We make crop-protection equipment and sell it through farm dealers. Their customers have small or wet plots that a tractor can't enter, and ask for a six-rotor crop-spraying drone.

1. It carries 10 kg of spray liquid and can hover for 0.16 h with that load on one battery. Full thrust is at least twice the loaded weight.
2. It flies on the pack our dealers stock: 44.4 V, 16 Ah, 193 x 154 x 65 mm, 3.98 kg. The operator changes it without tools and without opening the electronics.
3. Ready to fly with battery and an empty tank, it weighs 15 kg, for two people to carry.
4. It measures at most 2.2 m over the turning propellers. Parked, with its propellers still on, it fits a trailer space 1.65 m square. The gaps between the arms are then free for the carriers to step into.
5. It sprays from both sides, at least 1.25 m apart, into the air that the rotors drive down. The normal rate is 0.6 L/min a side; the most is at least 2.0 L/min in all. The operator sets drop size separately from rate.
6. Standing, its lowest part other than the landing gear clears 90 mm of stubble. It stands with a full tank on a 20° slope, and survives a 3 g landing with a full tank.
7. It works outdoors in sun, dust and its own spray mist, and is rinsed at low pressure every day. The tank drains and the filter comes out for cleaning without tools.
8. A dealer can replace one propeller blade, one motor or one arm with hand tools.
9. We expect to sell 200 a year.

## Design

## What 10 kg of liquid asks of six rotors

The target is 15 kg empty and 25 kg loaded. My pieces add up to about 16.9 kg, so I size for 26.9 kg, or 264 N.

- **Hover:** 264 / 6 = 44 N a rotor.
- **Full thrust:** 111 N a rotor at 5,700 rpm. I load the structure with 117 N.
- **Landing at 3 g:** 3 x 264 = 792 N, or 198 N at each of four feet.
- **Tank, liquid, pump and battery at 3 g:** 460 N.
- **Energy:** 44.4 V x 16 Ah = 710 Wh. I use four fifths, 568 Wh.

## Choices that the size limits settle

| Choice | Alternative | Why it loses |
|---|---|---|
| 584 mm propellers, motors at 700 mm radius | 457 mm propellers | Hover power rises by 584/457, from 3.5 to 4.5 kW; the pack lasts 0.13 h |
| | 660 mm, with the same 116 mm between tips | 2,212 mm over the discs; the limit is 2,200 |
| Folding blades on fixed arms | Fixed propellers | Along the arms they span 1,984 mm; across them they block the carriers' gaps |
| | Folding arms | Fixed arms already park within 1,484 mm; six hinges would add mass and play |
| Rectangular arm, 50 x 30 x 1.5 | Round tube, 40 x 1.5 | About as stiff in lift and 90 g lighter, but needs a clamp at hub and motor |
| Battery in a bay on the tank | Battery under the dome | 4 kg sits 180 mm higher, and each change opens the electronics |
| Spinning discs | Pressure nozzles | Pressure sets rate and drop size together |

## Motors, and blades that fold over the arms

A 584 mm disc has 0.268 m². At 44 N its ideal power is 44^1.5 / √(2 x 1.2 x 0.268) = 364 W. I assume 62% efficiency overall, which gives 590 W a rotor and 3.5 kW in all.

| Per rotor | Needed | Available |
|---|---|---|
| Hover torque | about 1.4 N m | 1.6 N m rated |
| Torque at 111 N | about 3.5 N m | 3.5 N m peak |
| Motor current | 60 A peak | 80 A controller |

The propeller is screwed to the motor's bell, so its torque bypasses the shaft. Thrust pulls the shaft up. The shaft's lower screw and washer bring it into the lower bearing, and a shoulder in the base stops that bearing.

Each blade turns on a steel bush seated 1 mm deep in both clamp plates. The bush carries the blade's pull, and the M4 screw only clamps. Blades fold at least 129° either way. With the clamp across the arm, both fold 90° inward and lie within about 51 mm of the arm's middle.

## Arms that are also ducts

At full thrust the outer root bolts see 117 N x 528 mm = 62 N m. Through the bolt holes the arm's section modulus is about 1,730 mm³, so the stress is 36 MPa. 6061-T6 yields at 240 MPa or more.

Four M5 bolts hold each arm between two 2.5 mm plates, with sleeves that keep the tube from being crushed. Power and signal leads run inside the arms. Each speed controller sits on a screwed cover that closes an opening in the arm's floor and sheds heat to the downwash.

## A tank that ties the legs together

The tank hangs from four clamps on the legs. The legs spread downward, so the tank can't slide down without pulling them inward. Each clamp takes 460 / 4 = 115 N.

A leg sees 198 N x 148 mm = 29 N m at its upper cross hole. Divided by 260 mm³, that is 113 MPa. If one skid lands first, that doubles to about 226 MPa, which 7075-T6 bears about twice over and 6061 only barely. The skids then reach about 225 MPa at their bolt holes, so they are 7075-T6 too: 6061 yields at 240 MPa or more, and would leave them little margin. The full load on one foot would put four times the even landing's stress, 450 MPa or more, in skid and leg, which is about where 7075-T6 yields. So both need thicker walls, which the model doesn't have yet; a 3 g drop with a full tank, one foot first, must then show that they hold.

The battery sits on a slotted tray in the tank's bay. It is unstrapped, lifted 12 mm and drawn out to the rear.

## From sump to disc

Liquid leaves the sump through a strainer. A 12 mm hose feeds the pump, an 8 mm hose rises to a tee under the hub, and 6 mm hoses run through the two side arms to the lances. The discs spin under those two arms' rotors, 1,400 mm apart.

A 1.2 mm orifice passes 1.13 mm² x 14.1 m/s x 0.64 = 0.6 L/min at 1 bar, and 1.15 at the pump's 3.5 bar. Throwing 0.0192 kg/s off a 37.5 mm radius at 8,000 rpm takes 0.0192 x 838 x 0.0375² = 0.023 N m. The bought motor is rated at 0.025.

## Power, leads and compass

Loaded hover draws about 80 A; the motors' peak is 6 x 60 = 360 A. The battery plug bears 250 A, and 500 A for seconds. Heavy leads run from it to a distribution board between the hub plates. The flight electronics sit on a damped deck under the dome. The compass stands on 80 mm masts, spaced unevenly so that it can only face the nose.

There is no stop button: the transmitter disarms the motors, and the battery plug is the only isolator. So an arming switch sits beside that plug. While it is off, the flight controller can't start the motors. The operator turns it on last and steps back, and after landing turns it off before anyone fills, opens or lifts the drone. The controller reads it only while the motors stand still, so a broken lead can't stop them in flight. It is also set to stop them if the radio link is lost on the ground.

Stators, magnet rings, bearings, speed controllers, flight electronics, arming switch, pump, atomiser motors, hoses and fittings are bought.

## How the pieces are made at 200 a year

| Pieces | Material | Process and what it asks |
|---|---|---|
| Arms | 6061-T6 tube | Sawn and drilled; the openings are milled |
| Legs; skids | 7075-T6 tube | Sawn and drilled |
| Hub plates, lance plates | 7075-T6, 2.5 mm | Laser cut, flat |
| Hub walls, controller covers, battery tray | 6061-T6, 2 mm | Laser cut, flat |
| Motor bases, bells, leg sockets, leg pillars | 6061-T6 | Turned, then drilled or milled |
| Clamp plates | 6061-T6 | Milled |
| Spacers, sleeves, rotor shims | 6061-T6 | Turned |
| Distribution and spray boards | FR4 | Etched, fitted with parts, coated |
| Motor shafts | Stainless 420 | Turned, hardened, ground |
| Pivot bushes | Stainless 303 | Turned |
| Blades, tee halves, tank clamps | PA6-GF30 | Injection moulded; draft, no undercuts |
| Arm plugs | TPU | Injection moulded; soft enough to strip off a barb |
| Tank | HDPE | Rotational moulding; 3 mm wall, round corners |
| Dome | ASA | Vacuum formed; tapered lip |
| Deck | Phenolic laminate | Routed |
| Lance blocks | 6061-T6 bar | Sawn and drilled |
| Atomiser discs | Acetal | Turned, then milled |

## Building it and opening it again

1. Build the motors, and fit them to the arms with controllers and lances.
2. Fit the distribution board, leg pillars and walls to the lower plate, and close the hub with the upper plate.
3. Slide in each arm and bolt it before the next.
4. Build tank, pump, legs and skids as one undercarriage, and hang it on eight M5 screws.
5. Connect the hoses, then fit arm plugs, deck, dome, propellers and battery.

To change an arm, the dealer lifts the dome and deck, frees the leads and any hose with its grommet, cuts the sealant beside the arm, slackens the upper plate's screws, takes out four root bolts and slides the arm out.

## Check against the brief

| Need | Verdict |
|---|---|
| 10 kg of liquid | To be tested: as drawn, the tank holds 10.2 L below its neck; moulding can take up the spare 2%, so a moulded tank must be filled and measured, and the mould enlarged if it falls short |
| 0.16 h loaded hover | To be tested: 568 Wh / 3.54 kW = 0.160 h, with nothing to spare; pump and atomisers at their full 140 W cut it to 0.154 h. The assumed 62% must be measured, and if it is no better, the propellers and motors must be more efficient or the drone lighter |
| Thrust twice the weight | To be tested: 6 x 111 / 264 = 2.5, at the motors' full peak torque |
| Stock battery, no tools | Met: straps, one plug, out to the rear |
| 15 kg ready to fly | **Missed**: about 16.9 kg; I see no cheap way to save 1.9 kg |
| 2.2 m turning | Met: 1,984 mm |
| 1.65 m parked, gaps free | Met: 1,484 mm, blades over the arms |
| Spray points 1.25 m apart, in the downwash | Met: 1,400 mm, under two rotors |
| 0.6 L/min a side, 2.0 in all | To be tested: 0.6 and 2.3 worked |
| Drop size separate from rate | Met: disc speed and pump speed are separate |
| 90 mm of stubble | Met: 101 mm under the strainer |
| 20° slope | Met: even with all its mass at the arms' top, it tips at about 32° |
| 3 g landing | To be tested: legs and skids have margin in an even landing and with one skid first; the full load on one foot brings them to about where they yield, and may bend them, so their walls must be thickened before release. The tank's welded bosses also need proof |
| Mist, dust, sun and rinsing | To be tested: the motors are open; their bearings are the sealed 6800-2RS, because mist and dust would get into open ones; windings and magnets must still be shown to stand both |
| Drain and filter without tools | Met: the strainer unscrews by hand and drains the tank |
| Dealer repairs | Motor and arm: met, with screws and plugs. Blade: to be tested; it unscrews, but the new one must match its partner and the propeller be balanced again. So every blade, fitted or spare, is marked with its moment, and dealers get the balancing mandrel |
| 200 a year | Met: moulds only for shapes that need them |

Two more weak spots can't stay. The arms' first sideways vibration is estimated at 50 to 62 Hz, and loaded hover turns at about 60 Hz. Up and down the tube is under half as stiff and vibrates about a third slower, so two to three times the stiffness would bring that to hover speed. The arms must be stiffened until both vibrations lie well above 60 Hz, probably with a larger tube of carbon fibre, which is lighter but dearer; a flight test must then prove them. There is no main fuse or current sensor. A fuse in the battery lead must carry the 360 A peak and break a short circuit; its rating has to be worked out, and room found for it and the sensor between the battery socket and the distribution board.

Neither of these changes is in the model that follows yet. Both hold up its release, as do the thicker walls that legs and skids need, and so does the weight until you answer: would you accept about 17 kg, or 8.5 kg for each carrier?

design.py (build123d, millimetres) builds the pieces and their assembly, and ends with product, the parts list, where each made piece names the folder of its shop programs. Its other words: bodies: what moves as one, the first standing still; joins: how the copies of a body hold; joints: a tree, each at 0 in the pose drawn; cables: drawn only; order: each copy with the way it comes from, and how far; show: about six seconds of the product at work; carries: the load of its use; yearly: how many are made in a year; spec: the ratings, loads, sizes and flows of such a product; drives: what moves each axis; tools: tool points with their payload; balances: it walks, flies, swims or balances. Part 1 of 3:

FILE: design.py
"""Six-rotor crop sprayer for a 10 kg load. The nose, between the red arms, points to -X."""

import functools
import math

from build123d import *


UP = (Align.CENTER, Align.CENTER, Align.MIN)
DOWN = (Align.CENTER, Align.CENTER, Align.MAX)
CUT = Mode.SUBTRACT
SIDES = (1, -1)
CLEAR = {3: 3.4, 4: 4.5, 5: 5.5}  # clearance holes, ISO 273 medium
PITCH = {3: 0.5, 4: 0.7, 5: 0.8, 6: 1.0}
CORE = {3: 2.5, 4: 3.3, 5: 4.2, 6: 5.0}  # tap drills
LEAD_IN = 0.3
EDGE_BREAK = 0.3  # on cut edges that a hand or a lead meets


def sin(a):
    return math.sin(math.radians(a))


def cos(a):
    return math.cos(math.radians(a))


def tan(a):
    return math.tan(math.radians(a))


def polar(r, a, across=0):
    return (r * cos(a) - across * sin(a), r * sin(a) + across * cos(a))


# Arms: rotors 1 to 6, clockwise from the left red arm; neighbours turn opposite ways
ARM_ANGLES = (210, 150, 90, 30, 330, 270)
SECTORS = (0, 60, 120, 180, 240, 300)  # midway between the arms
LANCE_ARMS = (2, 5)
MOTOR_R = 700
ARM_W, ARM_H, ARM_CORNER = 50, 30, 1
ARM_WALL = 1.5
ARM_Z = 412
ARM_TOP = ARM_Z + ARM_H
ARM_IN, ARM_OUT = 70, 739
ROOT_HOLES = [(r, s * 16) for r in (85, 172) for s in SIDES]
MOTOR_PCD = 32  # motor foot, 4 x M4 on a 32 circle
MOTOR_HOLES = [polar(MOTOR_PCD / 2, a) for a in (45, 135, 225, 315)]
TIP_HOLES = [(MOTOR_R + x, y) for x, y in MOTOR_HOLES]
PHASE_R, PHASE_D = 20, 9  # way for the phase wires through the motor's floor, inboard of the shaft
PHASE_WAY_R, PHASE_WAY_D = 19, 16  # passes the motor's plug through the arm's roof
HOSE_IN_R = 124  # hose way through the hub floor and the arm's floor
EXIT_R, EXIT_T, GROMMET_HOLE = 724, 15, 12  # hose and cable exits that pass the plugs; blanked on the arms without a lance
DRAIN_D = 3  # between the exits
ESC_R, COVER_L, COVER_W, COVER_T = 550, 152, 46, 2  # under the arm; it carries the speed controller, and sheds its heat to the downwash
ESC_L, ESC_W, ESC_H, ESC_HOLES = 84, 32, 18, 64
OPENING_L, OPENING_W, OPENING_R = 128, 36, 4  # in the arm's floor, behind the cover
COVER_HOLES = [(a * 70, b * 17) for a in SIDES for b in SIDES]
RIVNUT_D, RIVNUT_HEAD, RIVNUT_L = 5, 6.4, 7.5  # countersunk M3 rivet nut
PLUG_NOSE, PLUG_BODY, PLUG_PINCH = 8, 16, 0.03  # plugs on the leads
LEAD_PLUGS = {"controller": (21, 8), "phase": (11, 11), "sealed": (7, 7)}  # length and width of their noses
SLEEVE_D, SLEEVE_BORE, SLEEVE_HOLE, SLEEVE_L = 8, 5.5, 8.2, ARM_H - ARM_WALL  # in through the floor, up to the roof
PLUG_T, PLUG_DEPTH, PLUG_WALL, PLUG_GRIP = 3, 8, 2, 0.15
PLUG_BARB, PLUG_BARB_H = 0.4, 2.5

# Hub
PLATE_T = 2.5
HUB_FLAT, HUB_CORNER = 175, 188
HUB_Z, HUB_TOP = ARM_Z - PLATE_T, ARM_TOP + PLATE_T
WALL_R, WALL_T, WALL_L = 169, 2, 136.5
TAB_W, TAB_AT, TAB_PLAY, TAB_LEAD = 12, 45, 0.3, 1
ROOF_R = 196.5  # the upper plate is round, and closes the dome from below
HATCH = 66  # access opening
OPEN_EDGE = 200  # an opening longer round than this takes fingers and leads, and has its edges broken
ROOF_WINDOW = [(90, -12, 8), (158, -51, 8), (158, 51, 8), (90, 12, 8)]  # at nose and tail, over the battery socket and the pump's lead
SPACER_R, SPACER_D, SPACER_L = 176, 7, ARM_H  # posts outside the walls, midway between the arms
SPACER_TAP = 7.5
EAR_R, EAR_W, EAR_ROOT = 182, 12, 28  # the lower plate reaches out under each post
POST_AF, POST_L = 5.5, 10
CABLE_WAY = (140, 25)
PDB_FLAT, PDB_T = 58, 2
PDB_POSTS = [polar(60, a) for a in (60, 120, 240, 300)]
PDB_Z = ARM_Z + POST_L
PAD_R, PAD_T, PAD_HOLE, XT60_L, XT60_H = 49.5, 3.6, 2.7, 15.4, 8.4  # XT60PW sockets that face the arms
TERMINALS = [(-14, s * 12) for s in SIDES]  # plus and minus
TERMINAL_W, TERMINAL_H, PIN_ROWS, PIN_PITCH, PIN_W, PIN_HOLE = 16, 9, 6, 2.54, 1.15, 1.5  # press-fit M6 terminal, whose square pins cut into the plated holes
PALM_W, PALM_T, BARREL_D, BARREL_AT, BARREL_L = 14, 2.5, 11, 12, 16  # cable lug for 4 AWG
SIGNAL_T = 8  # signal leads, beside the arm's middle
OUTLET_R, PDB_OUTLETS = 36, {"spray": 30, "power": 90}  # fused outlets
INLET_AT, INLET_L, INLET_W, INLET_HOLES, INLET_POLES = (-145, 0), 46, 20, 56, 22  # battery socket
SWITCH_AT, SWITCH_L, SWITCH_W, SWITCH_H, SWITCH_HOLES, SWITCH_D = (-152, -40), 28, 12, 14, 20, 10  # arming switch, beside the battery socket
TEE_DROP, TEE_EAR = 8, 8  # hose tee under the hub
TEE_SCREWS = [(11, s * 12) for s in SIDES]

# Dome
DOME_SPHERE, DOME_TOP, DOME_RIM, DOME_LIP = 192, 595, 199, 6.5
DOME_WALL = 1.4
DOME_Z = HUB_TOP + POST_L
DOME_SCREW_R, DOME_HOLE = 191.5, 4  # wide holes let the dome grow in the sun
SEAL_R, SEAL_W, SEAL_BITE = 195.5, 12, 1  # sponge tape between the upper plate and the dome's rim

# Deck under the dome
DECK_R, DECK_T, DAMPER_D, DAMPER_H = 115, 2, 10, 15
DECK_Z = HUB_TOP + DAMPER_H
DECK_TOP = DECK_Z + DECK_T
DAMPERS = [polar(95, a) for a in (60, 120, 240, 300)]
DECK_SLOT_R, DECK_SLOT_L, DECK_SLOT_W = 56, 32, 12
UNITS = {"controller": (0, 0, 64, 44, 16), "power": (-82, 0, 46, 32, 14), "receiver": (0, -86, 46, 28, 12)}  # x, y, length, width, height
UNIT_INSET = 6
MAST_AT, MAST_L, PUCK_EAR = (0, 78), 80, 2.5
MAST_HOLES = [(-31, 0), (31, 10), (31, -10)]  # uneven, so that the compass can only face the nose
SPRAY_X, SPRAY_L, SPRAY_W, SPRAY_T = 94, 62, 76, 1.6
SPRAY_HOLES = [(a * (SPRAY_L / 2 - 4), b * (SPRAY_W / 2 - 4)) for a in SIDES for b in SIDES]
SPRAY_Z = DECK_TOP + POST_L
SPRAY_PLUGS = {"supply": (-20, 21), "control": (-22, -12), "pump": (22, 20), "right atomiser": (22, 2), "left atomiser": (22, -16)}

# Motor, heights above the arm
MOTOR_D, BASE_H, FIN_H, FINS = 71, 13, 8, 36
VENT_W, VENT_R = 4, 29.5
BASE_FLOOR, BASE_RING = 7, 66
TOWER_D, SEAT_D, TOWER_H, TOWER_BORE = 26, 23.95, 33.5, 16.5
BEARING_BORE, BEARING_D, BEARING_W = 10, 19, 5  # bearing 6800
BEARING_SEAT, BEARING_Z = BEARING_D - 0.01, (6, 27)  # ISO fit M6; one seat from each end, with a shoulder between them
STATOR_D, STATOR_BORE, STATOR_Z, STATOR_H, SLOTS, POLES, AIR_GAP = 62, 24, 16, 15, 24, 28, 0.4
BELL_Z, BELL_TOP, BELL_EDGE = 14, 40, 1.5
BELL_BORE, BELL_STEP, BELL_CEILING = 69, 66, 37
BOSS_D, BOSS_TOP = 32, 43
MAGNET_Z, MAGNET_H = STATOR_Z - 0.5, STATOR_H + 1
PRESS_FIT = 0.03
PRELOAD_GAP, PRELOAD_FREE = 0.5, 0.9  # wave washer on the upper inner ring: fitted and free height
PILOT_D, PILOT_H, SHAFT_TAP = 14, 2.5, 11
SHIM_D, SHIM_BORE, SHIM_Z = 12.8, BEARING_BORE + 0.2, BEARING_Z[1] + BEARING_W + PRELOAD_GAP
SHIM_L = BELL_CEILING - SHIM_Z

# Propeller, 23 inch with about 9 inch of pitch: 42 N at 3,500 rpm, 111 N at 5,700
PROP_PCD = 25  # propeller seat, 4 x M3 on a 25 circle
PROP_HOLES = [polar(PROP_PCD / 2, a) for a in (0, 90, 180, 270)]
PIVOT_R, CLAMP_END, CLAMP_WAIST, CLAMP_MID, CLAMP_EAR = 27, 8, 7.5, 9.8, 4.5
LOWER_T, UPPER_T, ROOT_T, ROOT_D, FRICTION_T = 3, 5, 9, 19, 0.5
ROOT_TRIM = 2  # the eye is cut back where the shank leaves it, so that no lump is moulded there
WINDOW_W, WINDOW_L, WINDOW_R, EYE_D = 7, 11, 13, 9
CLAMP_BORE, PIVOT_HOLE, CLAMP_BEVEL = PILOT_D + 0.1, 4.2, 0.8
WAVE_GAP, WAVE_FREE = 0.8, 1.3  # fitted and free height of the wave spring that sets a blade's friction, and takes up the nylon's swell and creep
ROOT_Z = LOWER_T + WAVE_GAP + FRICTION_T + ROOT_T / 2
UPPER_Z = ROOT_Z + ROOT_T / 2 + FRICTION_T
BUSH_SEAT, BUSH_SUNK = 8, 1  # the bush stands in both plates and carries the blade's pull; the screw is pulled tight on it
BUSH_D, BUSH_BORE, BUSH_L = BUSH_SEAT - 0.05, 4.2, UPPER_Z - LOWER_T + 2 * BUSH_SUNK
ROOT_BORE = BUSH_D + 0.2
BLADE_LAND, BLADE_CAMBER, BLADE_CONE, BLADE_STEP = 0.8, 0.05, 1.5, 10
SHANK_R, AEROFOIL_R = 40, 70  # the oval shank turns into the aerofoil between these
# radius, leading edge, trailing edge, thickness, pitch angle
BLADE = [(PIVOT_R, -9, 9, 5.5, 0), (40, -9, 9, 5.5, 3), (52, -12, 10, 5.3, 13), (70, -16, 17, 4.7, 22), (100, -19, 24, 4.4, 21), (140, -19, 22, 4.2, 16),
         (200, -17, 17, 3.6, 11), (250, -14, 14, 2.8, 8.5), (275, -10, 12, 2.3, 7.5), (286, -4, 11, 1.8, 7), (292, 4, 10, 1.4, 7)]
FOLD_LEAD, FOLD_TRAIL = 136, 129  # a blade folds until it meets the upper clamp plate or a clamp screw
CLAMP_ANGLES = (90, 106, 170, 171, 100, 138)
FOLDS = ((0, 6), (-42, -10), (0, 0), (0, 0), (0, 0), (26, 0))

# Landing gear; along a leg, lengths run from the skid's axis
TUBE_D, TUBE_WALL = 20, 1.5
SKID_Y, SKID_L, CAP_L, CAP_END = 303, 552, 30, 4
CAP_D, CAP_BEAD, CAP_BODY = 32, 4, 26  # the beads of the caps keep the tees off the ground
SKID_Z = CAP_D / 2
LEG_X, LEG_TILT = 70, 22.5
LEG_REACH = (HUB_Z - SKID_Z) / cos(LEG_TILT)
LEG_TOP_Y = SKID_Y - LEG_REACH * sin(LEG_TILT)
SOCKET_D, SOCKET_L, SOCKET_DEPTH, SOCKET_BORE, SOCKET_FLAT = 28, 52, 32, 20.2, 13
SOCKET_BOLT, SOCKET_SCREW_X, SOCKET_TAP, SPOT_D = 14, 7, 11.5, 12
PILLAR_D = 24  # carries a leg's moment into both hub plates
DOWEL_D, DOWEL_L, DOWEL_OUT, DOWEL_Y = 3, 8, 2, 7.5  # two pins set each pillar on the lower plate
SOCKET_AT = LEG_REACH - SOCKET_L
LEG_START = TUBE_D / 2 + 0.5
LEG_L = SOCKET_AT + SOCKET_DEPTH - LEG_START - 0.5
TEE_D, TEE_L, TEE_H, TEE_BOLT, TEE_BOSS, TEE_GAP, DRAFT = 26, 34, 45, 34, 14, 0.4, 3
COLLAR_Z, COLLAR_D, COLLAR_L, COLLAR_SLIT, COLLAR_DRAFT = 325, 27, 30, 3.5, 0.6
COLLAR_AT = (COLLAR_Z - SKID_Z) / cos(LEG_TILT)
COLLAR_CORE, COLLAR_LEAD = 19.4, 0.5  # moulded bore, reamed to the leg
COLLAR_EAR, COLLAR_EAR_T, COLLAR_EAR_LEAN, COLLAR_SCREW = 21.5, 10.6, 4, (17, 7)
LUG_W, LUG_H, LUG_FLOOR, LUG_WALL = 17, 22, 4, 3

# Tank, 10.2 litres below its neck; its side is a profile (distance from the corner's centre, height, radius) carried round a square
TANK_CORE, TANK_TOP, TANK_FLOOR, TANK_PARTING = 108, 305, 129, 282.7
TANK_WALL = 3
TANK_SIDE = [(10, TANK_FLOOR, 9), (40, 184, 90), (42.5, 277, 2), (46.5, 281, 4), (45.5, TANK_TOP, 7)]
PANEL_X, PANEL_Y, PANEL_HALF, PANEL_TOP, PANEL_BEVEL = 141, 144, 66, 272, 30
BAY_FLOOR, BAY_LIP, BAY_CORE, BAY_BACK, BAY_CORNER = 257, 266, 84, 98, 23
GUTTER_AT, GUTTER_W, GUTTER_FALL = (80, -56), 20, 4  # drains the bay's floor through its lip, beside the pump
DIMPLE_D, DIMPLE_H = 14, 2
DIMPLES = [(a * 45, b * 135) for a in SIDES for b in SIDES] + [(-130, s * 30) for s in SIDES]
FILLER_AT, BOWL_R, BOWL_Z, SHOULDER_Z, DUCT_L = (166, -156), 38, 232, 286, 62
NECK_D, NECK_TOP, NECK_BORE, NECK_PITCH = 56, 304, 44, 4
NECK_HOLE, NECK_FLANGE = 50, 2  # seat of the spin-welded neck
LID_D, LID_H, LID_T, GASKET_T = 62, 19.5, 2.5, 1.6
SUMP_R, SUMP_FLAT, SUMP_Z, OUTLET_D, OUTLET_DROP = 100, 22, 123, 16, 12
STRAINER_D, STRAINER_PITCH, STRAINER_THREAD, STRAINER_L = 14, 1.5, 10, 31  # it unscrews for cleaning, and so drains the tank
BUNG_FLANGE, BUNG_PROUD, BUNG_PLUG, BUNG_L, BUNG_THREAD = 24, 2, 16, 12, 11  # closed spin-weld bosses with M5 inserts, which spread the load over the wall
HANGERS = [(a * LEG_X, b * 134) for b in SIDES for a in SIDES]
TRAY_X, TRAY_L, TRAY_W, TRAY_T = 5, 204, 190, 2
TRAY_HOLES = [(a * 80, b * 87) for a in SIDES for b in SIDES]
TRAY_Z = BAY_FLOOR + BUNG_PROUD
PACK_L, PACK_W, PACK_H = 193, 154, 65  # 12-cell pack of 16 Ah
CUSHION_T = 1.5
PACK_SEAT = TRAY_T + CUSHION_T
STRAP_X, STRAP_W, STRAP_T = 45, 20, 1.2
PUMP_Z, PUMP_AXIS, PUMP_PORT_Y, PUMP_PORT, PUMP_FOOT = 212, 24, 60, 32, 4
PUMP_END, PUMP_SOCKET = 82, (14, 28)  # its outlet and its socket face sideways, out of the battery's way
PUMP_HOLES = [(y, s * 25) for y in (-35, 20) for s in SIDES]
FOOT_BOSS, FOOT_H = 15, 11  # spin-welded on the closed wall for the pump
PUMP_X = PANEL_X + FOOT_H

# Lances, from the arm's underside below the motor
LANCE_GAP, LANCE_T, LANCE_W, LANCE_L, GUSSET = SPACER_L, 2.5, 14, 212, 38
BLOCK_H, BLOCK_OUT = 10, 17
BLOCK_SCREWS, LANCE_SPACERS, LUG_SCREWS = (-30, 0), (18, 114), (196, 206)
LANCE_SLOTS, LANCE_EYES, LANCE_SLOT_W = ((28, 82), (97, 107), (121, 131), (146, 188)), (90, 138), 5
ATOMISER_D, ATOMISER_L, FEED_X = 29, 26, 20
DISC_D, DISC_RIM, DISC_T, DISC_HUB, DISC_H, DISC_GAP = 75, 2.5, 6.5, 16, 14, 2
WELL_D, WELL_DEPTH = 24, 2.5  # the liquid lands in a well, and climbs the dish in grooves that end at the teeth
GROOVES, GROOVE_W, GROOVE_DEPTH, NOTCH_D, NOTCH_DEPTH = 36, 1.5, 0.5, 5, 1.7
SHANK_D, SPINDLE_D, SPINDLE_FLAT, SPINDLE_THREAD, SET_SCREW_Z, SET_SCREW_L = 6, 4, 1.5, 7.5, 10, 6
ORIFICE_D = 1.2  # meters each atomiser: 0.6 L/min at 1 bar, 1.15 at the pump's 3.5
DISC_DROP = LANCE_L + ATOMISER_L + DISC_GAP


def outline(corners, inset=0):
    """A face from anticlockwise corners (x, y, radius), drawn inset inside them."""
    points, radii = [], []
    for before, here, after in zip(corners[-1:] + corners[:-1], corners, corners[1:] + corners[:1]):
        a, b = (Vector(*here[:2]) - Vector(*before[:2])).normalized(), (Vector(*after[:2]) - Vector(*here[:2])).normalized()
        points.append(Vector(*here[:2]) + Vector(-a.Y - b.Y, a.X + b.X) * (inset / (1 + a.dot(b))))
        radii.append(here[2] and here[2] - math.copysign(1, a.cross(b).Z) * inset)
    with BuildSketch() as sketch:
        Polygon(*[(p.X, p.Y) for p in points], align=None)
        for point, radius in zip(points, radii):
            if radius > 0:
                fillet(sketch.vertices().sort_by_distance(point)[0], radius)
    return sketch.face()


def turned(profile):
    """A solid of revolution about Z from (radius, height) corners."""
    with BuildPart() as part:
        with BuildSketch(Plane.XZ):
            Polygon(*profile, align=None)
        revolve(axis=Axis.Z)
    return part.part


def ring(outer, bore, height, lead=0):
    r, b = outer / 2, bore / 2
    return turned([(b, 0), (r - lead, 0), (r, lead), (r, height - lead), (r - lead, height), (b, height)] if lead else [(b, 0), (r, 0), (r, height), (b, height)])


def tapped(d, depth):
    """A blind tapped hole down from the origin: the thread, three pitches of core and the drill's point."""
    floor = depth + 3 * PITCH[d]
    return turned([(0, 0), (0, -floor - 0.3 * CORE[d]), (CORE[d] / 2, -floor), (CORE[d] / 2, -depth), (d / 2, -depth), (d / 2, 0)])


def facing(point, way):
    return Plane(origin=point, z_dir=way).location


# ---------------------------------------------------------------- airframe


def arm_holes():
    """(x, y, diameter) in the roof and in the floor."""
    roof = [(*p, CLEAR[5]) for p in ROOT_HOLES] + [(*p, CLEAR[4]) for p in TIP_HOLES] + [(MOTOR_R - PHASE_WAY_R, 0, PHASE_WAY_D)]
    floor = [(*p, SLEEVE_HOLE) for p in ROOT_HOLES + TIP_HOLES] + [(ESC_R + x, y, RIVNUT_D) for x, y in COVER_HOLES]
    floor += [(EXIT_R, s * EXIT_T, GROMMET_HOLE) for s in SIDES] + [(EXIT_R, 0, DRAIN_D), (HOSE_IN_R, 0, GROMMET_HOLE)]
    return roof, floor


def make_arm():
    roof, floor = arm_holes()
    with BuildPart() as arm:
        with BuildSketch(Plane.YZ.offset(ARM_IN)), Locations((0, ARM_H / 2)):
            RectangleRounded(ARM_W, ARM_H, ARM_CORNER)
            Rectangle(ARM_W - 2 * ARM_WALL, ARM_H - 2 * ARM_WALL, mode=CUT)
        extrude(amount=ARM_OUT - ARM_IN)
        for z, holes in ((0, floor), (ARM_H, roof)):
            with BuildSketch(Plane.XY.offset(z)):
                for x, y, d in holes:
                    with Locations((x, y)):
                        Circle(d / 2)
            extrude(amount=ARM_WALL, both=True, mode=CUT)
        with BuildSketch(), Locations((ESC_R, 0)):
            RectangleRounded(OPENING_L, OPENING_W, OPENING_R)
        extrude(amount=ARM_WALL, mode=CUT)
        with Locations((ESC_R, 0)), Locations(*COVER_HOLES):
            Cone(RIVNUT_HEAD / 2, RIVNUT_D / 2, (RIVNUT_HEAD - RIVNUT_D) / 2, align=UP, mode=CUT)
    return arm.part


ESC_SCREWS = [(s * ESC_HOLES / 2, 0) for s in SIDES]


def make_controller_cover():
    with BuildPart() as cover:
        with BuildSketch():
            RectangleRounded(COVER_L, COVER_W, 6)
            with Locations(*COVER_HOLES, *ESC_SCREWS):
                Circle(CLEAR[3] / 2, mode=CUT)
        extrude(amount=COVER_T)
    return cover.part


def make_arm_plug():
    width, height = ARM_W - 2 * ARM_WALL + 2 * PLUG_GRIP, ARM_H - 2 * ARM_WALL + 2 * PLUG_GRIP
    with BuildPart() as plug:
        with BuildSketch():
            RectangleRounded(ARM_W, ARM_H, 2)
        extrude(amount=PLUG_T, taper=3)
        fillet(plug.edges().group_by(Axis.Z)[-1], 1)
        with BuildSketch(Plane.XY.rotated((180, 0, 0))):
            RectangleRounded(width, height, 2)
        extrude(amount=PLUG_DEPTH, taper=1)
        chamfer(plug.edges().group_by(Axis.Z)[0], 0.8)
        with BuildSketch(Plane.XY.rotated((180, 0, 0)).offset(PLUG_DEPTH / 2)):
            RectangleRounded(ARM_W - 2 * (ARM_WALL - PLUG_BARB), ARM_H - 2 * (ARM_WALL - PLUG_BARB), 2.2)
        extrude(amount=PLUG_BARB_H, taper=12)
        with BuildSketch(Plane.XY.offset(-PLUG_DEPTH)):
            RectangleRounded(width - 2 * PLUG_WALL, height - 2 * PLUG_WALL, 1.5)
        extrude(amount=PLUG_DEPTH, taper=1, mode=CUT)
    return plug.part


def make_sleeve():
    return ring(SLEEVE_D, SLEEVE_BORE, SLEEVE_L, LEAD_IN)


def make_spacer():
    with BuildPart() as spacer:
        add(turned([(0, 0), (SPACER_D / 2 - LEAD_IN, 0), (SPACER_D / 2, LEAD_IN), (SPACER_D / 2, SPACER_L - LEAD_IN), (SPACER_D / 2 - LEAD_IN, SPACER_L), (0, SPACER_L)]))
        with Locations(Pos(0, 0, SPACER_L), Rot(180, 0, 0)):
            add(tapped(3, SPACER_TAP), mode=CUT)
    return spacer.part


def make_leg_pillar():
    r = PILLAR_D / 2
    with BuildPart() as pillar:
        add(turned([(0, 0), (r - LEAD_IN, 0), (r, LEAD_IN), (r, ARM_H - LEAD_IN), (r - LEAD_IN, ARM_H), (0, ARM_H)]))
        with Locations((SOCKET_SCREW_X, 0), (-SOCKET_SCREW_X, 0)):
            Cylinder(CLEAR[5] / 2, ARM_H, align=UP, mode=CUT)
        with Locations((0, DOWEL_Y), (0, -DOWEL_Y)):
            add(turned([(0, 0), (DOWEL_D / 2, 0), (DOWEL_D / 2, DOWEL_L), (0, DOWEL_L + 0.3 * DOWEL_D)]), mode=CUT)
    return pillar.part


LEG_TOPS = [(a * LEG_X, b * LEG_TOP_Y) for b in SIDES for a in (b, -b)]
SOCKET_SCREWS = [(x + s * SOCKET_SCREW_X, y) for x, y in LEG_TOPS for s in SIDES]
DOWELS = [(x, y + s * DOWEL_Y) for x, y in LEG_TOPS for s in SIDES]
INLET_SCREWS = [(INLET_AT[0], INLET_AT[1] + s * INLET_HOLES / 2) for s in SIDES]
SWITCH_SCREWS = [(SWITCH_AT[0] + s * SWITCH_HOLES / 2, SWITCH_AT[1]) for s in SIDES]


def hub_holes():
    """What both hub plates share: the bolt holes of arms and legs, the walls' slots and the spacers' holes."""
    with BuildSketch() as sketch:
        with PolarLocations(0, 6, 30), Locations(*ROOT_HOLES):
            Circle(CLEAR[5] / 2)
        with Locations(*SOCKET_SCREWS):
            Circle(CLEAR[5] / 2)
        with PolarLocations(WALL_R + WALL_T / 2, 6), Locations((0, TAB_AT), (0, -TAB_AT)):
            Rectangle(WALL_T + TAB_PLAY, TAB_W + TAB_PLAY)
        with PolarLocations(SPACER_R, 6):
            Circle(CLEAR[3] / 2)
    return sketch.sketch


def open_edges(plate):
    """The edges of a hub plate's outline and access openings, on both faces."""
    faces = plate.faces().filter_by(Plane.XY)
    return [edge for face in faces for wire in face.wires() if wire.length > OPEN_EDGE for edge in wire.edges()]


def make_lower_plate():
    across = (HUB_FLAT - HUB_CORNER * cos(30)) / sin(30)
    ear = [(HUB_FLAT, -EAR_ROOT / 2, 10), (EAR_R, -EAR_W / 2, 6), (EAR_R, EAR_W / 2, 6), (HUB_FLAT, EAR_ROOT / 2, 10)]
    corners = []
    for a in SECTORS:
        corners += [(*polar(r, a, t), radius) for r, t, radius in ear]
        corners += [(*polar(HUB_CORNER, a + 30, -s * across), 10) for s in SIDES]
    with BuildPart() as plate:
        with BuildSketch():
            add(outline(corners))
            add(hub_holes(), mode=CUT)
            with Locations(*PDB_POSTS, *INLET_SCREWS, *SWITCH_SCREWS, *TEE_SCREWS):
                Circle(CLEAR[3] / 2, mode=CUT)
            with Locations(*DOWELS):
                Circle(DOWEL_D / 2 + 0.1, mode=CUT)
            with Locations((0, HOSE_IN_R), (0, -HOSE_IN_R), CABLE_WAY):
                Circle(GROMMET_HOLE / 2, mode=CUT)
            with Locations(INLET_AT):
                RectangleRounded(INLET_W + 0.6, INLET_L + 0.6, 2, mode=CUT)
            with Locations(SWITCH_AT):
                Circle(SWITCH_D / 2, mode=CUT)
        extrude(amount=PLATE_T)
        chamfer(open_edges(plate), EDGE_BREAK)
    return plate.part


def make_upper_plate():
    with BuildPart() as plate:
        with BuildSketch():
            Circle(ROOF_R)
            add(hub_holes(), mode=CUT)
            add(outline([(*polar(HATCH / cos(30), a), 10) for a in SECTORS]), mode=CUT)
            with PolarLocations(0, 2):
                add(outline(ROOF_WINDOW), mode=CUT)
            with Locations(*DAMPERS, *[polar(DOME_SCREW_R, a) for a in SECTORS]):
                Circle(CLEAR[3] / 2, mode=CUT)
        extrude(amount=PLATE_T)
        chamfer(open_edges(plate), EDGE_BREAK)
    return plate.part


def make_hub_wall():
    with BuildPart() as wall:
        with BuildSketch() as blank:
            Rectangle(WALL_L, ARM_H - TAB_PLAY)
            with Locations((TAB_AT, 0), (-TAB_AT, 0)):
                Rectangle(TAB_W, ARM_H + 2 * PLATE_T - TAB_PLAY)
            chamfer(blank.vertices().filter_by(lambda v: abs(v.Y) > ARM_H / 2), TAB_LEAD)
        extrude(amount=WALL_T)
    return wall.part


def dome_body(inset):
    """The dome as a solid, from its lip upward; the origin is on the underside of its rim."""
    radius, centre, rim = DOME_SPHERE - inset, DOME_TOP - DOME_Z - DOME_SPHERE, DOME_WALL - inset
    foot = math.sqrt(radius**2 - (rim - centre) ** 2)
    edge = DOME_RIM - inset - (DOME_LIP + rim) * tan(5)
    with BuildPart() as dome:
        with BuildSketch(Plane.XZ) as section:
            with BuildLine():
                Polyline((0, centre + radius), (0, -DOME_LIP), (DOME_RIM - inset, -DOME_LIP), (edge, rim), (foot, rim))
                RadiusArc((foot, rim), (0, centre + radius), -radius)
            make_face()
            fillet(section.vertices().sort_by_distance((foot, rim))[0], 3 + inset)
            fillet(section.vertices().sort_by_distance((edge, rim))[0], 3.5 - inset)
        revolve(axis=Axis.Z)
    return dome.part


def make_dome():
    with BuildPart() as dome:
        add(dome_body(0))
        add(dome_body(DOME_WALL), mode=CUT)
        with PolarLocations(DOME_SCREW_R, 6):
            Cylinder(DOME_HOLE / 2, 3 * DOME_WALL, mode=CUT)
    return dome.part


def unit_screws(name):
    x, y, length, _, _ = UNITS[name]
    return [(x + s * (length / 2 - UNIT_INSET), y) for s in SIDES]


UNIT_SCREWS = [p for name in UNITS for p in unit_screws(name)]
SPRAY_POSTS = [(SPRAY_X + x, y) for x, y in SPRAY_HOLES]
MASTS = [(MAST_AT[0] + x, MAST_AT[1] + y) for x, y in MAST_HOLES]
DECK_HOLES = DAMPERS + UNIT_SCREWS + SPRAY_POSTS + MASTS


def make_deck():
    back, side = SPRAY_X + SPRAY_L / 2 + 2, DECK_R * cos(30) + 4
    half = [(back, SPRAY_W / 2 + 4, 6), (DECK_R / 2, side, 12), (-DECK_R / 2, side, 12), (-DECK_R, 24, 12)]
    with BuildPart() as deck:
        with BuildSketch():
            add(outline(half + [(x, -y, r) for x, y, r in reversed(half)]))
            with PolarLocations(DECK_SLOT_R, 6, 30):
                SlotOverall(DECK_SLOT_L, DECK_SLOT_W, rotation=90, mode=CUT)
            with Locations(*DECK_HOLES):
                Circle(CLEAR[3] / 2, mode=CUT)
        extrude(amount=DECK_T)
    return deck.part


def make_power_board():
    with BuildPart() as board:
        with BuildSketch():
            RegularPolygon(PDB_FLAT, 6, major_radius=False)
            with Locations(*PDB_POSTS):
                Circle(1.6, mode=CUT)
            with PolarLocations(PAD_R, 6, 30), Locations((0, PAD_T), (0, -PAD_T)):
                Circle(PAD_HOLE / 2, mode=CUT)
            with Locations(*TERMINALS), GridLocations(PIN_PITCH, PIN_PITCH, PIN_ROWS, PIN_ROWS):
                Circle(PIN_HOLE / 2, mode=CUT)
        extrude(amount=PDB_T)
    return board.part


def make_spray_board():
    with BuildPart() as board:
        with BuildSketch():
            Rectangle(SPRAY_L, SPRAY_W)
            with Locations(*SPRAY_HOLES):
                Circle(1.6, mode=CUT)
        extrude(amount=SPRAY_T)
    return board.part


# ---------------------------------------------------------------- motor and propeller


def make_motor_base():
    r, bore, lower, upper = MOTOR_D / 2, BEARING_SEAT / 2, BEARING_Z[0] + BEARING_W, BEARING_Z[1]
    with BuildPart() as base:
        add(turned([(bore + 0.5, 0), (r - EDGE_BREAK, 0), (r, EDGE_BREAK), (r, BASE_H - EDGE_BREAK), (r - EDGE_BREAK, BASE_H),
                    (BASE_RING / 2, BASE_H), (BASE_RING / 2, BASE_FLOOR), (TOWER_D / 2, BASE_FLOOR), (TOWER_D / 2, STATOR_Z),
                    (SEAT_D / 2, STATOR_Z), (SEAT_D / 2, TOWER_H - 0.5), (SEAT_D / 2 - 0.5, TOWER_H), (bore + 0.5, TOWER_H), (bore, TOWER_H - 0.5),
                    (bore, upper), (TOWER_BORE / 2, upper), (TOWER_BORE / 2, lower), (bore, lower), (bore, 0.5)]))
        with BuildSketch(), PolarLocations(VENT_R + 5, FINS):
            SlotCenterToCenter(10, VENT_W)
        extrude(amount=FIN_H, mode=CUT)
        with Locations(*MOTOR_HOLES):
            Cylinder(2, BASE_FLOOR, align=UP, mode=CUT)
        with Locations((-PHASE_R, 0)):
            Cylinder(PHASE_D / 2, BASE_FLOOR, align=UP, mode=CUT)
    return base.part


def make_bell():
    r, bore, step = MOTOR_D / 2, BEARING_BORE / 2, MAGNET_Z + MAGNET_H
    with BuildPart() as bell:
        add(turned([(BELL_BORE / 2 + LEAD_IN, BELL_Z), (r - EDGE_BREAK, BELL_Z), (r, BELL_Z + EDGE_BREAK), (r, BELL_TOP - BELL_EDGE), (r - BELL_EDGE, BELL_TOP),
                    (BOSS_D / 2, BELL_TOP), (BOSS_D / 2, BOSS_TOP - EDGE_BREAK), (BOSS_D / 2 - EDGE_BREAK, BOSS_TOP), (bore + 0.5, BOSS_TOP),
                    (bore, BOSS_TOP - 0.5), (bore, BELL_CEILING), (BELL_STEP / 2, BELL_CEILING), (BELL_STEP / 2, step), (BELL_BORE / 2, step), (BELL_BORE / 2, BELL_Z + LEAD_IN)]))
        with Locations(Pos(0, 0, BELL_CEILING)), Locations(*PROP_HOLES):
            Cylinder(1.5, BOSS_TOP - BELL_CEILING, align=UP, mode=CUT)
    return bell.part


def make_motor_shaft():
    r, seat, head, top = BEARING_BORE / 2, (BEARING_BORE + PRESS_FIT) / 2, PILOT_D / 2, BOSS_TOP + PILOT_H
    with BuildPart() as shaft:
        add(turned([(0, BEARING_Z[0]), (r - 0.5, BEARING_Z[0]), (r, BEARING_Z[0] + 0.5), (r, BELL_CEILING - 1), (seat, BELL_CEILING), (seat, BOSS_TOP), (head, BOSS_TOP), (head, top - 0.5), (head - 0.5, top), (0, top)]))
        with Locations(facing((0, 0, BEARING_Z[0]), (0, 0, -1))):
            add(tapped(6, SHAFT_TAP), mode=CUT)
    return shaft.part


def make_rotor_shim():
    return ring(SHIM_D, SHIM_BORE, SHIM_L, LEAD_IN)


def clamp_sketch(ears):
    """A clamp plate's outline: round ends at the pivots, a waist, and a belly or two ears at the middle."""
    reach = PIVOT_R + CLAMP_END
    if ears:
        side = [(PIVOT_R - 8, CLAMP_END, 10), (CLAMP_EAR + 7, CLAMP_MID - 1, 4), (CLAMP_EAR, PROP_PCD / 2 + CLAMP_EAR, 4)]
        side = side + [(-x, y, r) for x, y, r in reversed(side)]
    else:
        side = [(PIVOT_R - 2, CLAMP_END + 1, 6), (PIVOT_R - 8, CLAMP_WAIST, 6), (0, CLAMP_MID, 40), (8 - PIVOT_R, CLAMP_WAIST, 6), (2 - PIVOT_R, CLAMP_END + 1, 6)]
    half = [(reach, CLAMP_END - 1, 6), *side, (-reach, CLAMP_END - 1, 6)]
    return outline(half + [(-x, -y, r) for x, y, r in half])


def make_lower_clamp():
    with BuildPart() as clamp:
        with BuildSketch():
            add(clamp_sketch(ears=True))
            Circle(CLAMP_BORE / 2, mode=CUT)
            with Locations(*PROP_HOLES):
                Circle(CLEAR[3] / 2, mode=CUT)
            with PolarLocations(PIVOT_R, 2):
                Circle(PIVOT_HOLE / 2, mode=CUT)
        extrude(amount=LOWER_T)
        with Locations((0, 0, LOWER_T)), PolarLocations(PIVOT_R, 2):
            Cylinder(BUSH_SEAT / 2, BUSH_SUNK, align=DOWN, mode=CUT)
    return clamp.part


def make_upper_clamp():
    with BuildPart() as clamp:
        with BuildSketch():
            add(clamp_sketch(ears=False))
        extrude(amount=UPPER_T)
        chamfer(clamp.edges().group_by(Axis.Z)[-1], CLAMP_BEVEL)
        with BuildSketch():
            Circle(EYE_D / 2)
            with PolarLocations(WINDOW_R, 2):
                SlotOverall(WINDOW_L, WINDOW_W)
            with PolarLocations(PIVOT_R, 2):
                Circle(2)
        extrude(amount=UPPER_T, mode=CUT)
        with PolarLocations(PIVOT_R, 2):
            Cylinder(BUSH_SEAT / 2, BUSH_SUNK, align=UP, mode=CUT)
    return clamp.part


def make_pivot_bush():
    return ring(BUSH_D, BUSH_BORE, BUSH_L, LEAD_IN)


def blade_rows():
    """The blade's rows and more between them, on a curve that doesn't overshoot them."""
    rates = [[(v - u) / (b[0] - a[0]) for u, v in zip(a, b)] for a, b in zip(BLADE, BLADE[1:])]
    slopes = [rates[0], *([2 * p * q / (p + q) if p * q > 0 else 0 for p, q in zip(a, b)] for a, b in zip(rates, rates[1:])), rates[-1]]
    rows = []
    for a, b, p, q in zip(BLADE, BLADE[1:], slopes, slopes[1:]):
        span = b[0] - a[0]
        count = max(2, round(span / BLADE_STEP))
        for t in (k / count for k in range(count)):
            rows.append(tuple(u + (v - u) * t * t * (3 - 2 * t) + span * t * (1 - t) * (m * (1 - t) - n * t) for u, v, m, n in zip(a, b, p, q)))
    return rows + [BLADE[-1]]


def blade_line(row, side, hand):
    """Points from the leading to the trailing edge: on the back (side 1), the face (-1) or the camber line (0)."""
    r, lead, trail, thick, pitch = row
    points, foil = [], min(max((r - SHANK_R) / (AEROFOIL_R - SHANK_R), 0), 1)
    for u in (0, 0.05, 0.15, 0.3, 0.5, 0.7, 0.87, 1):
        y = lead + u * (trail - lead)
        camber = BLADE_CAMBER * (trail - lead) * 4 * u * (1 - u) * foil
        half = BLADE_LAND / 2 + (thick - BLADE_LAND) * (foil * 1.3 * math.sqrt(u) * (1 - u) + (1 - foil) * (4 * u * (1 - u)) ** (1 / 3) / 2)
        points.append(Vector(r - PIVOT_R, hand * y, (r - BLADE[0][0]) * tan(BLADE_CONE) - y * tan(pitch) + camber + side * half))
    return points


def blade_curve(points):
    return Edge.make_spline(points, parameters=[0, 0.1, 0.21, 0.36, 0.54, 0.72, 0.88, 1])


def blade(hand):
    """hand 1 turns clockwise seen from above, -1 anticlockwise; the origin is the middle of the pivot."""
    sections = []
    for row in blade_rows():
        back, face = blade_line(row, 1, hand), blade_line(row, -1, hand)
        sections.append(Face(Wire([blade_curve(back), Edge.make_line(back[-1], face[-1]), blade_curve(face), Edge.make_line(face[0], back[0])])))
    r, half = ROOT_D / 2, ROOT_T / 2
    eye = turned([(0, -half), (r - 0.3, -half), (r, -1), (r, 1), (r - 0.3, half), (0, half)])
    with BuildPart() as part:
        add(eye)
        add(Pos(-ROOT_TRIM, 0) * eye, mode=Mode.INTERSECT)
        loft(sections)
        Cylinder(ROOT_BORE / 2, ROOT_T, mode=CUT)
    return part.part


def make_cw_blade():
    return blade(1)


def make_ccw_blade():
    return blade(-1)


# ---------------------------------------------------------------- landing gear

LEG_HOLES = (TEE_BOLT - LEG_START, SOCKET_AT + SOCKET_BOLT - LEG_START)


def make_leg():
    with BuildPart() as leg:
        add(ring(TUBE_D, TUBE_D - 2 * TUBE_WALL, LEG_L))
        with Locations(*[(0, 0, z) for z in LEG_HOLES]):
            Cylinder(CLEAR[4] / 2, 2 * TUBE_D, rotation=(90, 0, 0), mode=CUT)
    return leg.part


def make_skid():
    with BuildPart() as skid:
        with BuildSketch(Plane.YZ):
            Circle(TUBE_D / 2)
            Circle(TUBE_D / 2 - TUBE_WALL, mode=CUT)
        extrude(amount=SKID_L / 2, both=True)
        with Locations((LEG_X, 0), (-LEG_X, 0)):
            Cylinder(CLEAR[4] / 2, 2 * TUBE_D, rotation=(90, 0, 0), mode=CUT)
    return skid.part


SOCKET_FACE = Plane(origin=(0, 0, SOCKET_L), x_dir=(1, 0, 0), z_dir=(0, sin(LEG_TILT), cos(LEG_TILT)))


def make_leg_socket():
    r, bore = SOCKET_D / 2, SOCKET_BORE / 2
    with BuildPart() as socket:
        add(turned([(bore + 0.5, 0), (r - 1.5, 0), (r, 1.5), (r, SOCKET_L + r), (0, SOCKET_L + r), (0, SOCKET_DEPTH), (bore, SOCKET_DEPTH), (bore, 0.5)]))
        split(bisect_by=SOCKET_FACE, keep=Keep.BOTTOM)
        with Locations(SOCKET_FACE), Locations((SOCKET_SCREW_X, 0), (-SOCKET_SCREW_X, 0)):
            add(tapped(5, SOCKET_TAP), mode=CUT)
        with Locations(*[facing((0, s * SOCKET_FLAT, SOCKET_BOLT), (0, s, 0)) for s in SIDES]):
            Box(SPOT_D, SPOT_D, 2, align=UP, mode=CUT)
            Cylinder(CLEAR[4] / 2, SOCKET_FLAT, align=DOWN, mode=CUT)
    return socket.part


def tee_body(diameter, past=0):
    with BuildPart() as tee:
        Cylinder(diameter / 2, TEE_L + 2 * past, rotation=(0, 90, 0))
        Cylinder(diameter / 2 - (0 if past else 0.2), TEE_H + past, align=UP)
    return tee.part


def tee_ends(body):
    """Trims the tee's three ends with their draft."""
    with BuildPart() as part:
        add(body)
        for x, z in ((1, 0), (-1, 0), (0, 1)):
            split(bisect_by=Plane(origin=(x * TEE_L / 2, 0, z * TEE_H), z_dir=(x, tan(DRAFT), z)), keep=Keep.BOTTOM)
    return part.part


def make_tee_half():
    """Half of a tee: the skid runs along X, the leg rises along Z; the bolts draw two halves onto the tubes."""
    with BuildPart() as half:
        add(tee_body(TEE_D))
        with Locations(*[facing((0, TEE_BOSS, z), (0, 1, 0)) for z in (0, TEE_BOLT)]):
            Cone(5, 4.6, 6, align=DOWN)
        add(tee_body(TUBE_D, past=1), mode=CUT)
        with Locations((0, 0, 0), (0, 0, TEE_BOLT)):
            Cylinder(CLEAR[4] / 2, 2 * TEE_BOSS, rotation=(90, 0, 0), mode=CUT)
        split(bisect_by=Plane.XZ.offset(-TEE_GAP), keep=Keep.BOTTOM)
    return tee_ends(half.part)


LUG_REACH = SKID_Y - COLLAR_AT * sin(LEG_TILT) - HANGERS[0][1]
LUG_SEAT = Rot(-LEG_TILT, 0, 0) * Pos(0, -LUG_REACH, TANK_TOP + BUNG_PROUD - COLLAR_Z)
EAR_FACES = [(COLLAR_EAR_T / 2 - (COLLAR_L / 2 + s * COLLAR_SCREW[1]) * tan(COLLAR_DRAFT), COLLAR_SCREW[0], s * COLLAR_SCREW[1]) for s in SIDES]


EAR_END = Plane(origin=(0, COLLAR_EAR, 0), z_dir=(0, cos(COLLAR_EAR_LEAN), sin(COLLAR_EAR_LEAN)))


def collar_room():
    """The collar's bore and slit."""
    with BuildPart() as room:
        with BuildSketch(Plane.XY.offset(-COLLAR_L / 2)):
            Circle(COLLAR_CORE / 2)
            with Locations((0, COLLAR_EAR / 2)):
                Rectangle(COLLAR_SLIT, COLLAR_EAR + 6)
        extrude(amount=COLLAR_L, taper=COLLAR_DRAFT)
        split(bisect_by=EAR_END, keep=Keep.BOTTOM)
    return room.part


def tank_clamp_moulding():
    """A slit collar on the leg (Z) with a level, channel-shaped lug that lies on the tank's rim."""
    foot, far = Plane.XY.offset(-COLLAR_L / 2), LUG_REACH + 30
    with BuildPart() as channel:
        with BuildSketch(foot), Locations((0, -far / 2)):
            Rectangle(LUG_W - 2 * LUG_WALL, far + 2)
        extrude(amount=2 * COLLAR_L, taper=-COLLAR_DRAFT)
        split(bisect_by=Plane(LUG_SEAT).offset(LUG_FLOOR))
    with BuildPart() as clamp:
        with BuildSketch(foot), Locations((0, -far / 2)):
            Rectangle(LUG_W, far)
        extrude(amount=2 * COLLAR_L, taper=COLLAR_DRAFT)
        add(channel.part, mode=CUT)
        split(bisect_by=Plane(LUG_SEAT).offset(LUG_H), keep=Keep.BOTTOM)
        split(bisect_by=Plane(LUG_SEAT * Pos(0, -LUG_W / 2, 0) * Rot(90, 0, 0)), keep=Keep.BOTTOM)
        with BuildSketch(foot):
            Circle(COLLAR_D / 2)
            with Locations((0, COLLAR_EAR / 2)):
                Rectangle(COLLAR_EAR_T, COLLAR_EAR + 6)
        extrude(amount=COLLAR_L, taper=COLLAR_DRAFT)
        split(bisect_by=EAR_END, keep=Keep.BOTTOM)
        add(collar_room(), mode=CUT)
        split(bisect_by=Plane(LUG_SEAT))
    return clamp.part


def make_tank_clamp():
    with BuildPart() as clamp:
        add(tank_clamp_moulding())
        Cylinder(TUBE_D / 2, COLLAR_L, mode=CUT)
        with Locations((0, 0, -COLLAR_L / 2)):
            Cone(TUBE_D / 2 + COLLAR_LEAD, TUBE_D / 2, COLLAR_LEAD, align=UP, mode=CUT)
        with Locations(LUG_SEAT):
            Cylinder(CLEAR[5] / 2, LUG_FLOOR, align=UP, mode=CUT)
        with Locations(*[(0, y, z) for _, y, z in EAR_FACES]):
            Cylinder(CLEAR[3] / 2, COLLAR_EAR_T, rotation=(0, 90, 0), mode=CUT)
    return clamp.part


# ---------------------------------------------------------------- tank


def side_face(corners, inset):
    """An upright profile from the axis outward, drawn inset inside its corners."""
    with BuildSketch() as sketch:
        add(outline([(-20, corners[0][1], 0), *corners, (-20, corners[-1][1], 0)], inset))
        split(bisect_by=Plane.YZ)
    return Plane.XZ * sketch.face()


def tub(face, x0, x1, y0, y1):
    """The profile carried round a rectangle."""
    box = face.bounding_box()
    corners = [(x1, y1, 0, y1 - y0), (x0, y1, 90, x1 - x0), (x0, y0, 180, y1 - y0), (x1, y0, 270, x1 - x0)]
    with BuildPart() as part:
        with Locations(((x0 + x1) / 2, (y0 + y1) / 2, box.center().Z)):
            Box(x1 - x0, y1 - y0, box.size.Z)
        for x, y, a, length in corners:
            placed = Pos(x, y) * Rot(0, 0, a) * face
            revolve(placed, Axis((x, y, 0), (0, 0, 1)), 90)
            extrude(placed, length, dir=polar(1, a - 90))
    return part.part


def bay(floor, x0, x1, inset):
    """The room that the battery bay takes, flared so that it rounds the rim."""
    side = [(BAY_CORNER, floor, 6), (BAY_CORNER + (TANK_TOP - floor) * tan(3), TANK_TOP, 6), (BAY_CORNER + 14, TANK_TOP, 0), (BAY_CORNER + 14, TANK_TOP + 10, 0)]
    return tub(side_face(side, -inset), x0, x1, -BAY_CORE, BAY_CORE)


def gutter(inset):
    """A channel that starts level with the bay's floor and falls toward the tail."""
    half = GUTTER_W / 2
    with BuildPart() as part:
        with BuildSketch(Plane(origin=(*GUTTER_AT, BAY_FLOOR), x_dir=(0, 1, 0), z_dir=(cos(GUTTER_FALL), 0, -sin(GUTTER_FALL)))):
            add(outline([(-half, 0, 5), (half, 0, 5), (half + 6, 35, 0), (-half - 6, 35, 0)], -inset))
        extrude(amount=2 * TANK_CORE)
    return part.part


def bay_room(inset):
    """The bay, its open end toward the tail, and its gutter."""
    return bay(BAY_FLOOR, -BAY_CORE, BAY_BACK, inset) + bay(BAY_LIP, BAY_CORE / 2, 2 * TANK_CORE + 30, inset) + gutter(inset)


def panel(depth, inset):
    """A sunk panel in the wall that faces +X."""
    run = 25 / tan(PANEL_BEVEL)
    with BuildPart() as part:
        with BuildSketch(Plane.XY.offset(TANK_FLOOR)):
            add(outline([(depth, PANEL_HALF, 10), (depth, -PANEL_HALF, 10), (depth + 25, -PANEL_HALF - run, 0), (depth + 25, PANEL_HALF + run, 0)], -inset))
        extrude(amount=TANK_TOP - TANK_FLOOR)
        split(bisect_by=Plane(origin=(depth, 0, PANEL_TOP - 8), z_dir=(-1, 0, 1)).offset(inset), keep=Keep.BOTTOM)
    return part.part


@functools.cache
def tank_body(inset):
    """The tank as a solid: its outside, or with the wall as inset the room inside."""
    bowl = side_face([(BOWL_R, BOWL_Z, BOWL_R - 2), (BOWL_R + 0.5, SHOULDER_Z, 4)], inset)
    filler = Pos(*FILLER_AT) * Rot(0, 0, 45)
    with BuildPart() as tank:
        add(tub(side_face(TANK_SIDE, inset), -TANK_CORE, TANK_CORE, -TANK_CORE, TANK_CORE))
        for angle, depth in ((0, PANEL_X), (90, PANEL_Y), (180, PANEL_X), (270, PANEL_Y)):
            add(panel(depth, inset), rotation=(0, 0, angle), mode=CUT)
        with Locations((*FILLER_AT, SHOULDER_Z - inset)):
            Cone(LID_D / 2 + 3 + inset, LID_D / 2 + 5 + inset, 30, align=UP, mode=CUT)
        revolve(filler * bowl, Axis((*FILLER_AT, 0), (0, 0, 1)))
        for turn in (0, 180):
            extrude(filler * Rot(0, 0, turn) * bowl, DUCT_L, dir=polar(1, 135))
        add(bay_room(inset), mode=CUT)
        with Locations(*[(x, y, TANK_TOP - inset) for x, y in DIMPLES]):
            Cone((DIMPLE_D + inset) / 2 - DIMPLE_H, (DIMPLE_D + inset) / 2, DIMPLE_H, align=DOWN, mode=CUT)
        with Locations((0, 0, SUMP_Z + inset)):
            Cone(SUMP_FLAT, SUMP_R, TANK_FLOOR - SUMP_Z, align=UP)
    return tank.part


TANK_SEATS = [(x, y, TANK_TOP) for x, y in HANGERS] + [(TRAY_X + x, y, BAY_FLOOR) for x, y in TRAY_HOLES]
TANK_HOLES = [(at, (0, 0, 1), BUNG_PLUG) for at in TANK_SEATS] + [((0, 0, SUMP_Z), (0, 0, -1), OUTLET_D), ((*FILLER_AT, SHOULDER_Z), (0, 0, 1), NECK_HOLE)]


def make_tank():
    with BuildPart() as tank:
        add(tank_body(0))
        add(tank_body(TANK_WALL), mode=CUT)
        for at, way, d in TANK_HOLES:
            with Locations(facing(at, way)):
                Cylinder(d / 2, 2 * TANK_WALL + 2, mode=CUT)
    return tank.part


def make_battery_tray():
    with BuildPart() as tray:
        with BuildSketch():
            RectangleRounded(TRAY_L, TRAY_W, 12)
            with Locations(*TRAY_HOLES):
                Circle(CLEAR[5] / 2 + 0.5, mode=CUT)
            with GridLocations(2 * STRAP_X, PACK_W + STRAP_T, 2, 2):
                SlotCenterToCenter(STRAP_W + 1, 4, mode=CUT)
            with GridLocations(22, 70, 8, 2):
                SlotOverall(58, 14, rotation=90, mode=CUT)
        extrude(amount=TRAY_T)
    return tray.part

# ---------------------------------------------------------------- lances


def make_lance_plate():
    half = LANCE_W / 2
    with BuildPart() as plate:
        with BuildSketch():
            add(outline([(-GUSSET, 0, 1), (-GUSSET, -BLOCK_H, 3), (-half, -30, 8), (-half, -LANCE_L, 3), (half, -LANCE_L, 3), (half, -24, 10), (half + 5, -BLOCK_H, 4), (half + 5, 0, 1)]))
            with Locations(*[(x, -BLOCK_H / 2) for x in BLOCK_SCREWS], *[(0, -z) for z in LANCE_SPACERS + LUG_SCREWS]):
                Circle(CLEAR[3] / 2, mode=CUT)
            for top, bottom in LANCE_SLOTS:
                with Locations((0, -(top + bottom) / 2)):
                    SlotOverall(bottom - top, LANCE_SLOT_W, rotation=90, mode=CUT)
            with Locations(*[(0, -z) for z in LANCE_EYES]):
                Circle(LANCE_SLOT_W / 2, mode=CUT)
            with Locations((-14, -15)):
                SlotOverall(13, 6, rotation=-35, mode=CUT)
        extrude(amount=LANCE_T)
    return plate.part


def make_lance_block():
    with BuildPart() as block:
        with BuildSketch():
            with Locations(((BLOCK_OUT - GUSSET) / 2, 0)):
                Rectangle(GUSSET + BLOCK_OUT, LANCE_GAP)
            with Locations(*MOTOR_HOLES):
                Circle(CLEAR[4] / 2, mode=CUT)
        extrude(amount=-BLOCK_H)
        with Locations(*[facing((x, s * LANCE_GAP / 2, -BLOCK_H / 2), (0, s, 0)) for x in BLOCK_SCREWS for s in SIDES]):
            add(tapped(3, SPACER_TAP), mode=CUT)
    return block.part


def groove_path():
    """Where the centre of a groove's round section starts, at the well's edge, and ends, beyond the rim."""
    rise, above = WELL_DEPTH / ((DISC_D - WELL_D) / 2), GROOVE_W / 2 - GROOVE_DEPTH
    return [Vector(r, 0, above - WELL_DEPTH + rise * (r - WELL_D / 2)) for r in (WELL_D / 2 + GROOVE_W, DISC_D / 2 + GROOVE_W)]


NOTCH_R = (DISC_D + NOTCH_D) / 2 - NOTCH_DEPTH


def make_atomiser_disc():
    r, hub, bore = DISC_D / 2, DISC_HUB / 2, SPINDLE_D / 2
    start, end = groove_path()
    with BuildPart() as groove:
        with BuildSketch(Plane(origin=start, x_dir=end - start, z_dir=(0, 1, 0))):
            SlotCenterPoint(((end - start).length / 2, 0), (0, 0), GROOVE_W)
            split(bisect_by=Plane.XZ)
        revolve(axis=Axis(start, end - start))
    with BuildPart() as disc:
        add(turned([(bore, -DISC_H), (hub, -DISC_H), (hub, -DISC_T), (r, -DISC_RIM), (r, 0), (WELL_D / 2, -WELL_DEPTH), (bore + LEAD_IN, -WELL_DEPTH), (bore, -WELL_DEPTH - LEAD_IN)]))
        with PolarLocations(0, GROOVES):
            add(groove.part, mode=CUT)
        with PolarLocations(NOTCH_R, GROOVES, 180 / GROOVES):
            Cylinder(NOTCH_D / 2, 2 * DISC_T, mode=CUT)
        with Locations(facing((0, 0, -SET_SCREW_Z), (1, 0, 0))):
            Cylinder(1.5, DISC_HUB, align=UP, mode=CUT)
    return disc.part


# ---------------------------------------------------------------- bought parts
# Stators, magnets, controllers, avionics, pump and fittings have catalogue sizes


def screw(d, length, head):
    """A socket screw with a "button" (ISO 7380) or a "cap" (ISO 4762) head."""
    across, high, key = {"button": {3: (5.7, 1.65, 2), 4: (7.6, 2.2, 2.5), 5: (9.5, 2.75, 3), 6: (10.5, 3.3, 4)}, "cap": {3: (5.5, 3, 2.5), 4: (7, 4, 3)}}[head][d]
    r = across / 2
    crown = [(r, 0.15 * high), (0.88 * r, 0.45 * high), (0.68 * r, 0.78 * high), (0.62 * key, high)] if head == "button" else [(r, 0.9 * high), (0.9 * r, high)]
    with BuildPart() as part:
        add(turned([(0, -length), (0.38 * d, -length), (d / 2, 0.12 * d - length), (d / 2, 0), (r, 0), *crown, (0, high)]))
        with BuildSketch(Plane.XY.offset(high)):
            RegularPolygon(key / 2, 6, major_radius=False)
        extrude(amount=-0.6 * high, mode=CUT)
    return part.part


def lock_nut(d):
    flats, high, collar = {3: (5.5, 2.4, 4), 4: (7, 3.2, 5), 5: (8, 4.7, 6.2)}[d]
    with BuildPart() as nut:
        with BuildSketch():
            RegularPolygon(flats / 2, 6, major_radius=False)
        extrude(amount=high)
        with Locations((0, 0, high)):
            Cone(0.47 * flats, 0.4 * flats, collar - high, align=UP)
        Cylinder(d / 2, collar, align=UP, mode=CUT)
    return nut.part


def wave_ring(outer, bore, thick, free):
    """A preload washer of three waves, at its free height."""
    rims = [Edge.make_spline([Vector(*polar(d / 2, a), (free - thick) * (1 + cos(3 * a)) / 2) for a in range(0, 360, 15)], periodic=True) for d in (bore, outer)]
    with BuildPart() as washer:
        extrude(Face.make_surface_from_curves(*rims), thick, dir=(0, 0, 1))
    return washer.part


def make_set_screw():
    with BuildPart() as part:
        add(turned([(0, -SET_SCREW_L), (1.15, -SET_SCREW_L), (1.5, 0.36 - SET_SCREW_L), (1.5, 0), (0, 0)]))
        with BuildSketch():
            RegularPolygon(0.75, 6, major_radius=False)
        extrude(amount=-1.6, mode=CUT)
    return part.part


def standoff(length, holes):
    with BuildPart() as part:
        with BuildSketch():
            RegularPolygon(POST_AF / 2, 6, major_radius=False)
        extrude(amount=length)
        Cylinder(1.5, holes, align=UP, mode=CUT)
    return part.part


def make_mast():
    with BuildPart() as mast:
        add(standoff(MAST_L, 8))
        with Locations((0, 0, MAST_L)):
            Cylinder(1.5, 8, align=DOWN, mode=CUT)
    return mast.part


def make_dowel():
    r = DOWEL_D / 2
    return turned([(0, 0), (r - LEAD_IN, 0), (r, LEAD_IN), (r, DOWEL_L - LEAD_IN), (r - LEAD_IN, DOWEL_L), (0, DOWEL_L)])


def make_dome_seal():
    # The tape is 15 thick, and the posts let the dome squeeze it to 10; it is drawn nearly as squeezed
    with BuildPart() as seal:
        add(ring(2 * SEAL_R, 2 * (SEAL_R - SEAL_W), POST_L + SEAL_BITE))
        with PolarLocations(DOME_SCREW_R, 6):
            Cylinder(POST_AF / 2 / cos(30), POST_L + SEAL_BITE, align=UP, mode=CUT)
    return seal.part


def make_damper():
    r = DAMPER_D / 2
    return turned([(1.5, 0), (r, 0), (r, 3), (r - 1, DAMPER_H / 2), (r, DAMPER_H - 3), (r, DAMPER_H), (1.5, DAMPER_H), (1.5, DAMPER_H - 5.5), (0, DAMPER_H - 5.5), (0, 5.5), (1.5, 5.5)])


def grommet(wall, bore):
    r, lip = GROMMET_HOLE / 2, GROMMET_HOLE / 2 + 0.9
    return turned([(bore / 2, -1.5), (lip - 0.5, -1.5), (lip, 0), (r, 0), (r, wall), (lip, wall), (lip - 0.5, wall + 1.5), (bore / 2, wall + 1.5)])
